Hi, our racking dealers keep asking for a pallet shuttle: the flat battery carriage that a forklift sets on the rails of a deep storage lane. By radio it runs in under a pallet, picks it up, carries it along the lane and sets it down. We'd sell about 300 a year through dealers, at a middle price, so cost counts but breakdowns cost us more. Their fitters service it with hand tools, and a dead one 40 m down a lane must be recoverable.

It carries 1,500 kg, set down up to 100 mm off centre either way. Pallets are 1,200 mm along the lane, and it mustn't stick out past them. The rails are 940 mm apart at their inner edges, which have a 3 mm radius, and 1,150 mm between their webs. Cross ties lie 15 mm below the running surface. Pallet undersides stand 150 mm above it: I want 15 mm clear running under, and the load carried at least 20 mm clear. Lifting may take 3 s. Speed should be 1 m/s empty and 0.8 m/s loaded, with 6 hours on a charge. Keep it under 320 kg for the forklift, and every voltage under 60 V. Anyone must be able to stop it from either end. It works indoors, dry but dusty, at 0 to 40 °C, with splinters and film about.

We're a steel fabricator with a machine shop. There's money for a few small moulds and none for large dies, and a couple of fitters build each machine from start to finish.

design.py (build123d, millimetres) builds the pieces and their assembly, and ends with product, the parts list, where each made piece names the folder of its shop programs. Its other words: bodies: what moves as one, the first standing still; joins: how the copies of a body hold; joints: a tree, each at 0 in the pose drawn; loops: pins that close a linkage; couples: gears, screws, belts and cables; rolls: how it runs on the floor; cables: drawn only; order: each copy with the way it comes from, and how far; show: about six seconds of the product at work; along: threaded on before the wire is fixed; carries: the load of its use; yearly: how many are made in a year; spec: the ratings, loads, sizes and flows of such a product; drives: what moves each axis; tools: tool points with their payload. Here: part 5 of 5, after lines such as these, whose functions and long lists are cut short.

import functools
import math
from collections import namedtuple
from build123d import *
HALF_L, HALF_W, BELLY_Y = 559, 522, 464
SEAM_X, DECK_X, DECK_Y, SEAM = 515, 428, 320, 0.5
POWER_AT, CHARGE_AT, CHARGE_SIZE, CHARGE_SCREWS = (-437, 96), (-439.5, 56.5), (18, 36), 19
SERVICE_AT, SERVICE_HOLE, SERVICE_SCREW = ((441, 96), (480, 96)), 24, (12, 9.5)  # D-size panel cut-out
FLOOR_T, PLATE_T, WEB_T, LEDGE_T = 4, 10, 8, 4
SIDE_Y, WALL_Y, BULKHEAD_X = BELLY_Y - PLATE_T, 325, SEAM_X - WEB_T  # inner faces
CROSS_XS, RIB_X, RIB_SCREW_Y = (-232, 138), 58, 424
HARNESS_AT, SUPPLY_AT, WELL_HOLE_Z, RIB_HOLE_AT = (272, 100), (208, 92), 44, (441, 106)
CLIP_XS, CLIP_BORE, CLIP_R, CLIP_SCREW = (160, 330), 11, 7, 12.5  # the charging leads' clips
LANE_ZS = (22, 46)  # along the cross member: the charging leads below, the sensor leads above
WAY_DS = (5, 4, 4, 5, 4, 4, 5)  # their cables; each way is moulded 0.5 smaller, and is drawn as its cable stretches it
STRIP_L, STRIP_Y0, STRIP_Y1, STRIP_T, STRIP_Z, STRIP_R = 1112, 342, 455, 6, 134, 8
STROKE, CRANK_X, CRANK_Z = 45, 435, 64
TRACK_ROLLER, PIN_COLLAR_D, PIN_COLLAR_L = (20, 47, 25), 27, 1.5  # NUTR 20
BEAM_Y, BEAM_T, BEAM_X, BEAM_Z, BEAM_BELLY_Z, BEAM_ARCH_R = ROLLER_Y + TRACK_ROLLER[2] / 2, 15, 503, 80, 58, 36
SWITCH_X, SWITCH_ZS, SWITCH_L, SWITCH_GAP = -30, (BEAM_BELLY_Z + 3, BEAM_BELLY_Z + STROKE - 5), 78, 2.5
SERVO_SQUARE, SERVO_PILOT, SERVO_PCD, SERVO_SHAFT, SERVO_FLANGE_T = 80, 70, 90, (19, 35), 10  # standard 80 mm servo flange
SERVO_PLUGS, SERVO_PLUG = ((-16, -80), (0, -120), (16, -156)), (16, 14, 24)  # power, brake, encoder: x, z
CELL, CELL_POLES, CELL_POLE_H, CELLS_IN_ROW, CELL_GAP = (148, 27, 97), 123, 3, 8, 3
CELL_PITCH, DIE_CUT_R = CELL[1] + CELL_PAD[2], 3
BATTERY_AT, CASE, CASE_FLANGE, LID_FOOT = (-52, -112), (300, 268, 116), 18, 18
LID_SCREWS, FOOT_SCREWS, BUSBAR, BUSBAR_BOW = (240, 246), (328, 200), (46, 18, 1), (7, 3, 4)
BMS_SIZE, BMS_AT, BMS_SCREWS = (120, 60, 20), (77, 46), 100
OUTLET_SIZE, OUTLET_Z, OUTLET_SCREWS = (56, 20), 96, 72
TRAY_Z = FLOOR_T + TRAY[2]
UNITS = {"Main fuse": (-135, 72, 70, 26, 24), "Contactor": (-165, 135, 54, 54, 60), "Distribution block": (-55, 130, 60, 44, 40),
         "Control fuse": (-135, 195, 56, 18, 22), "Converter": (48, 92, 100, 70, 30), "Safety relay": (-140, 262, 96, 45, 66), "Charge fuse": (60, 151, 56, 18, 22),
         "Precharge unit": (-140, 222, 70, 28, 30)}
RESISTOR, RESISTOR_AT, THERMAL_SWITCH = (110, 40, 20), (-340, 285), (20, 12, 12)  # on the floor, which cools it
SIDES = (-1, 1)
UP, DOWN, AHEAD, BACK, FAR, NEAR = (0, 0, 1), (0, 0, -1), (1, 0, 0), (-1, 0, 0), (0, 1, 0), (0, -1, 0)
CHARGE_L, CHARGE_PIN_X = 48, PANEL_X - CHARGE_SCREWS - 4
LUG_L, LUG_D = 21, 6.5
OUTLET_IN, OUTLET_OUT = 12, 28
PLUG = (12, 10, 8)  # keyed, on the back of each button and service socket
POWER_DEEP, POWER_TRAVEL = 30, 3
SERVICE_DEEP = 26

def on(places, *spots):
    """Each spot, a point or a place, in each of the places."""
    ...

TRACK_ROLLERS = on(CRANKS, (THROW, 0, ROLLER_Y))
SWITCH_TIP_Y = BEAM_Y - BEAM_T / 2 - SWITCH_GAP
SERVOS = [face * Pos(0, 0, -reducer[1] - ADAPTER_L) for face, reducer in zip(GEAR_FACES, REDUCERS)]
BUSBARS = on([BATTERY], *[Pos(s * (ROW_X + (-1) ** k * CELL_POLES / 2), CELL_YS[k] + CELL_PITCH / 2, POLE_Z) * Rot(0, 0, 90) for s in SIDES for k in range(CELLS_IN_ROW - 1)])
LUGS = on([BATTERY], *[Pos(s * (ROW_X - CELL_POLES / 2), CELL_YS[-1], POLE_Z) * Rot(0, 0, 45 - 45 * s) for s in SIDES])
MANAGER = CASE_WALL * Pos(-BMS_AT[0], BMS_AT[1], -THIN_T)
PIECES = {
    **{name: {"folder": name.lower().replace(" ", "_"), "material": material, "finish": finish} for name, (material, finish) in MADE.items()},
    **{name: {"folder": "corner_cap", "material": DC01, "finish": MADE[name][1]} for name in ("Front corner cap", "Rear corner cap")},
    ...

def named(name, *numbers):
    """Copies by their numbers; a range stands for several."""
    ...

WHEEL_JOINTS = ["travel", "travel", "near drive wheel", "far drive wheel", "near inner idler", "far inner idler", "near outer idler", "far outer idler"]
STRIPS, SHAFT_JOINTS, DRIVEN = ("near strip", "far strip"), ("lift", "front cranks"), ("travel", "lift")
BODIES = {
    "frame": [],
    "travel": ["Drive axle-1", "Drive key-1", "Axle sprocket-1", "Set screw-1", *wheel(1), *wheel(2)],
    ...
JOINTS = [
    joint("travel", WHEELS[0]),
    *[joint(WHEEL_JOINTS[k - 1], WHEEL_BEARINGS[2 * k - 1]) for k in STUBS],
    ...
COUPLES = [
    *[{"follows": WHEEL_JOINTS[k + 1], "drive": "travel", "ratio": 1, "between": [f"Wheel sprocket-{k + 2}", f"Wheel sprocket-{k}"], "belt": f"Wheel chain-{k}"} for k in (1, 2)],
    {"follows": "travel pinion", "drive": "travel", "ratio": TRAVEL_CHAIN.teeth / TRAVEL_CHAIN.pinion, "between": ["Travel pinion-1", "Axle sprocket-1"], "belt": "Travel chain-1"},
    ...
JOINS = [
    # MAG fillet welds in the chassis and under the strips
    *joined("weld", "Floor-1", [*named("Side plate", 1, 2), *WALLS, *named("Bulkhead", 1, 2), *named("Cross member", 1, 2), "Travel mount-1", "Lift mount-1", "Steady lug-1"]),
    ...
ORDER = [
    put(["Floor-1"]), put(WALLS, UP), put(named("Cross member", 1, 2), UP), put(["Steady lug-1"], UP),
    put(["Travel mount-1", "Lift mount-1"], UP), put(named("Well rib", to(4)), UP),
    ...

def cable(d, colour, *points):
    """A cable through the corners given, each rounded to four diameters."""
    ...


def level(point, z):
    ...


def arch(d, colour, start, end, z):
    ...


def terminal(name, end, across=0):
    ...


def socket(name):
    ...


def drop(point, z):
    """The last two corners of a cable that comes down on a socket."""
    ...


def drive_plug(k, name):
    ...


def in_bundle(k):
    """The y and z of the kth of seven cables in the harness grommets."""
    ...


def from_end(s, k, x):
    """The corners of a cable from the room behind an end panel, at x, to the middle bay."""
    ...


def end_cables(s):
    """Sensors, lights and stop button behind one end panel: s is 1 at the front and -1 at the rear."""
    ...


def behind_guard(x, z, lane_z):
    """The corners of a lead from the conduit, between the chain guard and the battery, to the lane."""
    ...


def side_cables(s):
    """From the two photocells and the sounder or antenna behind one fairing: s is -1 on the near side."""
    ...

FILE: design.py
def motor_cables(k):
    """Power, brake and encoder leads of a servo, and its drive's supply, control and safety leads."""
    s, leads = -SIDES[k], []
    for (x, z), d, colour, name in zip(SERVO_PLUGS, (8, 4, 5), ("orange", "black", "green"), ("motor", "brake", "encoder")):
        start = (SERVOS[k] * Pos(x, SERVO_SQUARE / 2 + SERVO_PLUG[1] / 2, z - SERVO_PLUG[2] / 2)).position
        leads.append(cable(d, colour, tuple(start), (start.X, max(start.Y + 8, 110), start.Z), *drop(drive_plug(k, name), start.Z)))
    wall, control = CROSS_XS[s > 0], socket("travel drive" if s > 0 else "lift drive")
    for end, colour in zip(SIDES, ("red", "black")):
        start, y, plug = terminal("Distribution block", end, 12 + (s < 0) * -24), SUPPLY_AT[0] - s * end * 3.5, drive_plug(k, "supply")
        leads.append(cable(6, colour, start, level(start, SUPPLY_AT[1]), (wall - s * 25, y, SUPPLY_AT[1]), *drop((plug[0] + end * 6, y, plug[2]), SUPPLY_AT[1])))
    for way, colour, start, name in ((3, "violet", control, "control"), (2, "yellow", terminal("Safety relay", s, 15), "safety")):
        y, z = in_bundle(way)
        leads.append(cable(WAY_DS[way], colour, start, level(start, z), (wall - s * 22, y, z), (wall + s * 22, y, z), *drop(drive_plug(k, name), z)))
    return leads


def thermal_lead():
    """The loop from the precharge unit through the brake resistor's thermal switch."""
    start, (y, z), wall = terminal("Precharge unit", -1), in_bundle(6), CROSS_XS[0]
    switch = (RESISTOR_AT[0], RESISTOR_AT[1] + RESISTOR[1] / 2 + THERMAL_SWITCH[1] / 2, FLOOR_T + RESISTOR[2])
    return cable(WAY_DS[6], "white", start, level(start, z + 13), (wall + 38, y, z + 13), (wall + 16, y, z), (wall - 16, y, z), (wall - 45, y, z + 8), *drop(switch, z + 8))


LANE_X = CROSS_XS[1] - WEB_T / 2 - CLIP_R  # between the battery's foot and the cross member, so that the battery lifts out freely
OUTLET_AT = lambda x, z=0, out=OUTLET_OUT: (BATTERY_AT[0] + x, BATTERY_AT[1] + CASE[1] / 2 + out, FLOOR_T + OUTLET_Z + z)


def supply_cables():
    plus_pole, minus_pole = [tuple(place.position) for place in on(LUGS, (LUG_L, 0, LUG_D / 2))]
    manager = lambda x: (BATTERY_AT[0] + BMS_AT[0] + x, MANAGER.position.Y - BMS_SIZE[2] / 2, FLOOR_T + BMS_AT[1] + BMS_SIZE[1] / 2)
    lane_y, top, tap = manager(0)[1], OUTLET_AT(0)[2], tuple((BUSBARS[CELLS_IN_ROW] * Pos(0, 0, BUSBAR_BOW[2] + BUSBAR[2] + 2)).position)
    signals = OUTLET_AT(0, -OUTLET_SIZE[1] / 2, -7)
    inside = [cable(6, "red", plus_pole, OUTLET_AT(-CELL_PITCH / 2, 7, -OUTLET_IN)),
              cable(6, "black", minus_pole, (minus_pole[0] + 12, *minus_pole[1:]), level(manager(0), minus_pole[2]), manager(0)),
              cable(6, "black", manager(-20), level(manager(-20), top + 4), (OUTLET_AT(OUTLET_SIZE[0] / 2)[0], lane_y + 3, top + 4)),
              cable(4, "grey", manager(30), level(manager(30), tap[2]), (manager(30)[0], *tap[1:]), tap),
              cable(5, "violet", (manager(-BMS_SIZE[0] / 2)[0], signals[1], MANAGER.position.Z), level(signals, MANAGER.position.Z), signals)]  # switch input and CAN
    coil = lambda side: level(terminal("Contactor", 0, 18 * side), TRAY_Z + UNITS["Contactor"][4])
    chopper = drive_plug(1, "resistor")
    fuse_in, minus = terminal("Main fuse", 1), terminal("Distribution block", 1)
    runs = [cable(6, "red", OUTLET_AT(-20), OUTLET_AT(-20, 0, 50), *drop(fuse_in, top)), cable(6, "black", OUTLET_AT(10), *drop(minus, top)),
            arch(6, "red", terminal("Main fuse", -1, 4), terminal("Contactor", -1), 102), arch(6, "red", terminal("Contactor", 1), terminal("Distribution block", -1), 102),
            arch(3, "red", terminal("Main fuse", -1, -5), terminal("Control fuse", -1), 112), arch(3, "red", terminal("Control fuse", 1), terminal("Converter", -1, 15), 76),
            arch(3, "black", terminal("Distribution block", 1, -15), terminal("Converter", -1, -15), 70), arch(4, "blue", terminal("Converter", 1, 15), socket("supply"), 64),
            arch(4, "blue", terminal("Converter", 1, -15), terminal("Safety relay", 1, -6), 108), arch(3, "blue", terminal("Safety relay", -1, -6), terminal("Precharge unit", -1, 7), 96),
            arch(3, "blue", terminal("Precharge unit", 1, 7), coil(1), 96), arch(3, "yellow", coil(-1), terminal("Safety relay", -1), 118),
            *[arch(3, "red", terminal("Contactor", end, 5), terminal("Precharge unit", end, -7), 88) for end in SIDES],
            arch(6, "orange", chopper, (chopper[0], RESISTOR_AT[1] + 10, FLOOR_T + RESISTOR[2]), 72),
            arch(4, "blue", terminal("Safety relay", 1), socket("relay"), 104), cable(4, "violet", OUTLET_AT(22, 4), OUTLET_AT(22, 4, 60), *drop(socket("battery"), top + 4))]
    return inside + runs


def charging_lead(i):
    """From the socket along the side plate, under the beam, through the conduit and into the lane; i is -1 for the lower lead."""
    x, z0, z1, z2 = -2.6 * i, CHARGE_AT[1] + i * CHARGE_SIZE[1] / 4, RIB_HOLE_AT[1] + 2.6 * i, WELL_HOLE_Z - 6
    clipped, rib = CLIP_R - SIDE_Y, -RIB_HOLE_AT[0]
    return [(HALF_L - CHARGE_L, CHARGE_AT[0], z0), (493 + 3 * i, CHARGE_AT[0], z0), (493 + 3 * i, CHARGE_AT[0], z1), (400, clipped, z1), (130, clipped, z1), (90, rib, z1), (18 + x, rib, z1), (18 + x, rib, z2), (18 + x, -400, z2),
            (x, -360, z2), *behind_guard(x, z2, LANE_ZS[0])]


def charging_cables():
    plus, minus, side = charging_lead(-1), charging_lead(1), OUTLET_SIZE[0] / 2
    fuse_in, fuse_out, upper, lower = terminal("Charge fuse", 1), terminal("Charge fuse", -1), OUTLET_AT(side, 3, 18), OUTLET_AT(side, -4, 18)
    (x1, _, z), x2, riser = plus[-1], minus[-1][0], lower[0] + 30
    return [cable(5, "red", *plus, (x1, fuse_in[1], z), (x1, fuse_in[1], 62), *drop(fuse_in, 62)), cable(5, "red", *drop(fuse_out, upper[2])[::-1], (fuse_out[0], *upper[1:]), upper),
            cable(5, "black", *minus, (x2, lower[1], z), (riser, lower[1], z), (riser, *lower[1:]), lower)]

def front_cables():
    lane_x, lane_z, power_x, data_x = SEAM_X + 18, 55, HALF_L - POWER_DEEP - PLUG[2] / 2, HALF_L - SERVICE_DEEP - PLUG[2] + 2.5
    y, z = in_bundle(4)
    power = cable(4, "grey", (power_x, POWER_AT[0] + PLUG[0] / 2, POWER_AT[1]), (power_x, -410, POWER_AT[1]), (lane_x, -372, POWER_AT[1]), (lane_x, -372, lane_z), (lane_x, y, lane_z), *from_end(1, 4, lane_x),
                  (OUTLET_AT(0)[0], 150, z + 10), OUTLET_AT(0, 4, 60), OUTLET_AT(0, 4))
    data = []
    for (y0, z0), k, way, name in zip(SERVICE_AT, (1, 2), (1, 6), ("serial", "usb")):
        start = [(data_x, y0 - PLUG[0] / 2, z0)] if k == 1 else [(data_x, y0, z0 - PLUG[1] / 2), (data_x, y0, 75)]
        down, low, x, (up, z) = 375 + 10 * k, 32 - 7 * k, lane_x + 15 - 5 * k, in_bundle(way)
        loop = [(data_x, down, start[-1][2]), (data_x, down, low), (x, up, low)]
        data.append(cable(WAY_DS[way], "grey", *start, *loop, *from_end(1, way, x), (CROSS_XS[1] - 45, up, z + 14), *drop(socket(name), z + 14)))
    switches = [cable(3.5, "black", (SWITCH_X, SWITCH_TIP_Y - SWITCH_L, z), (SWITCH_X, 298, z), *drop(socket(name), z)) for z, name in zip(SWITCH_ZS, ("down", "up"))]
    return [power, *data, *switches]


CABLES = [*supply_cables(), *charging_cables(), *motor_cables(0), *motor_cables(1), thermal_lead(), *front_cables(), *[c for s in SIDES for c in end_cables(s) + side_cables(s)]]

product = {
    "name": "Two-way radio pallet shuttle, 1,500 kg",
    "yearly": 300,
    "pieces": PIECES,
    "bodies": BODIES,
    "joins": JOINS,
    "joints": JOINTS,
    "couples": COUPLES,
    "loops": [{"between": [STRIPS[k % 2], f"track roller {k + 1}"], "type": "slot", "at": list((place * Pos(0, 0, TRACK_ROLLER[2] / 2)).position), "axis": list(FAR), "along": list(AHEAD)} for k, place in enumerate(TRACK_ROLLERS)],
    # 2.4 N m rated and 7.2 N m peak at the servo; 13.1:1 at 93 % to the wheels, 200:1 at 85 % to the cranks.
    # The lift's current is limited to 500 N m, which is 310 N m at the reducer and 9.9 kN in its chain.
    "drives": [{"joint": "travel", "by": ["Servo stator-1", "Servo rotor-1"], "rated": 29, "peak": 87, "speed": 1375, "brake": True},
               {"joint": "lift", "by": ["Servo stator-2", "Servo rotor-2"], "rated": 400, "peak": 500, "speed": 90, "brake": True}],
    "tools": [{"on": f"Lifting strip-{k}", "at": [0, s * BEAM_Y, STRIP_Z + STRIP_T], "payload_kg": 750} for k, s in enumerate(SIDES, 1)],
    # The rails' inner edges are square to R3, and the lane's entry has the usual funnels, which centre it from 25 aside as it is set down.
    "rolls": {"along": list(AHEAD), "wheels": [[name, f"Tyre-{k}"] for k, name in enumerate(WHEEL_JOINTS, 1) if k != 2], "driven_by": "travel"},
    "carries": [{"on": named("Lifting strip", 1, 2), "newtons": 14715}],
    # Rails and sources:
    #   48 V (51.2 V, 30 Ah, 100 A fuse between the rows, 80 A through the manager) - battery connector - 60 A fuse - contactor - distribution block - both servo drives, 25 A each and 60 A peak, which never run together.
    #     The precharge unit bridges the contactor with 22 ohm, and closes it once the drives stand at 90 %.
    #     From 59 V the lift drive's chopper puts what either drive gives back into the brake resistor: 2.3 kW, and 1.3 kJ at a loaded stop.
    #   24 V, 6 A, from the converter behind the 5 A fuse - controller (5 V and 3.3 V on the board), safety relay, I/O blocks, sensors, lights and sounder.
    #   The safety relay's three delayed contacts switch 24 V, and nothing behind them passes the controller:
    #     1 - torque-off channel A and the brake supply of both drives, 1.2 A; 2 - torque-off channel B of both. Each drive has a lead of its own from the relay, with a screened pair for each channel.
    #     3 - fed by the controller's enable contact, 0.3 A - the brake resistor's thermal switch - precharge unit - contactor coil.
    # Either stop button makes a category 1 stop: the drives brake at once, in 1.1 s at most; after 1.5 s each of the three contacts alone takes the torque away and lets the spring brakes in.
    # The controller's start contact pulses 24 V through the contactor's mirror contact into the relay, which so resets only while the contactor is open.
    # If the chopper fails shut, the controller drops its enable within 0.5 s, on battery current that the drives don't account for; the thermal switch opens the same circuit without it.
    # Each motor, brake and encoder has its own lead to its drive; the drives, the battery manager and the I/O blocks are on the controller's CAN.
    # The end sensors, lasers and lights go to the I/O block at their end, lift switches, sounder, antenna and service sockets to the controller.
    # The power button switches the battery manager, and the charging socket feeds it through the 20 A fuse, in a lane from a rescue battery. There is no fan: the drives cool through the floor.
    # All rails are under 60 V and isolated from the frame. Apart from the single red and black cores, each cable carries its own return.
    # Each lead to an end's lights, buttons and service sockets has a plug, and a loop that lets the end come 100 off the bulkhead.
    # The manager's loom has a tap at every busbar and two thermistors; only its trunk is drawn
    "cables": CABLES,
    "order": ORDER,
    "show": [{"move": {"lift": 180}, "seconds": 2}, {"move": {"travel": 900}, "seconds": 1.5}, {"move": {"lift": 0}, "seconds": 2}, {"move": {"travel": 0}, "seconds": 1.2}],
    "spec": {"size": [2 * HALF_L, 2 * HALF_W, STRIP_Z + STRIP_T], "grams": 260000, "volts": 48, "run_hours": 6,
             "work": [{"drive": "lift", "by": "motor", "out": "near strip", "travel": STROKE, "newtons": 14715, "rated": 400000}]},
}
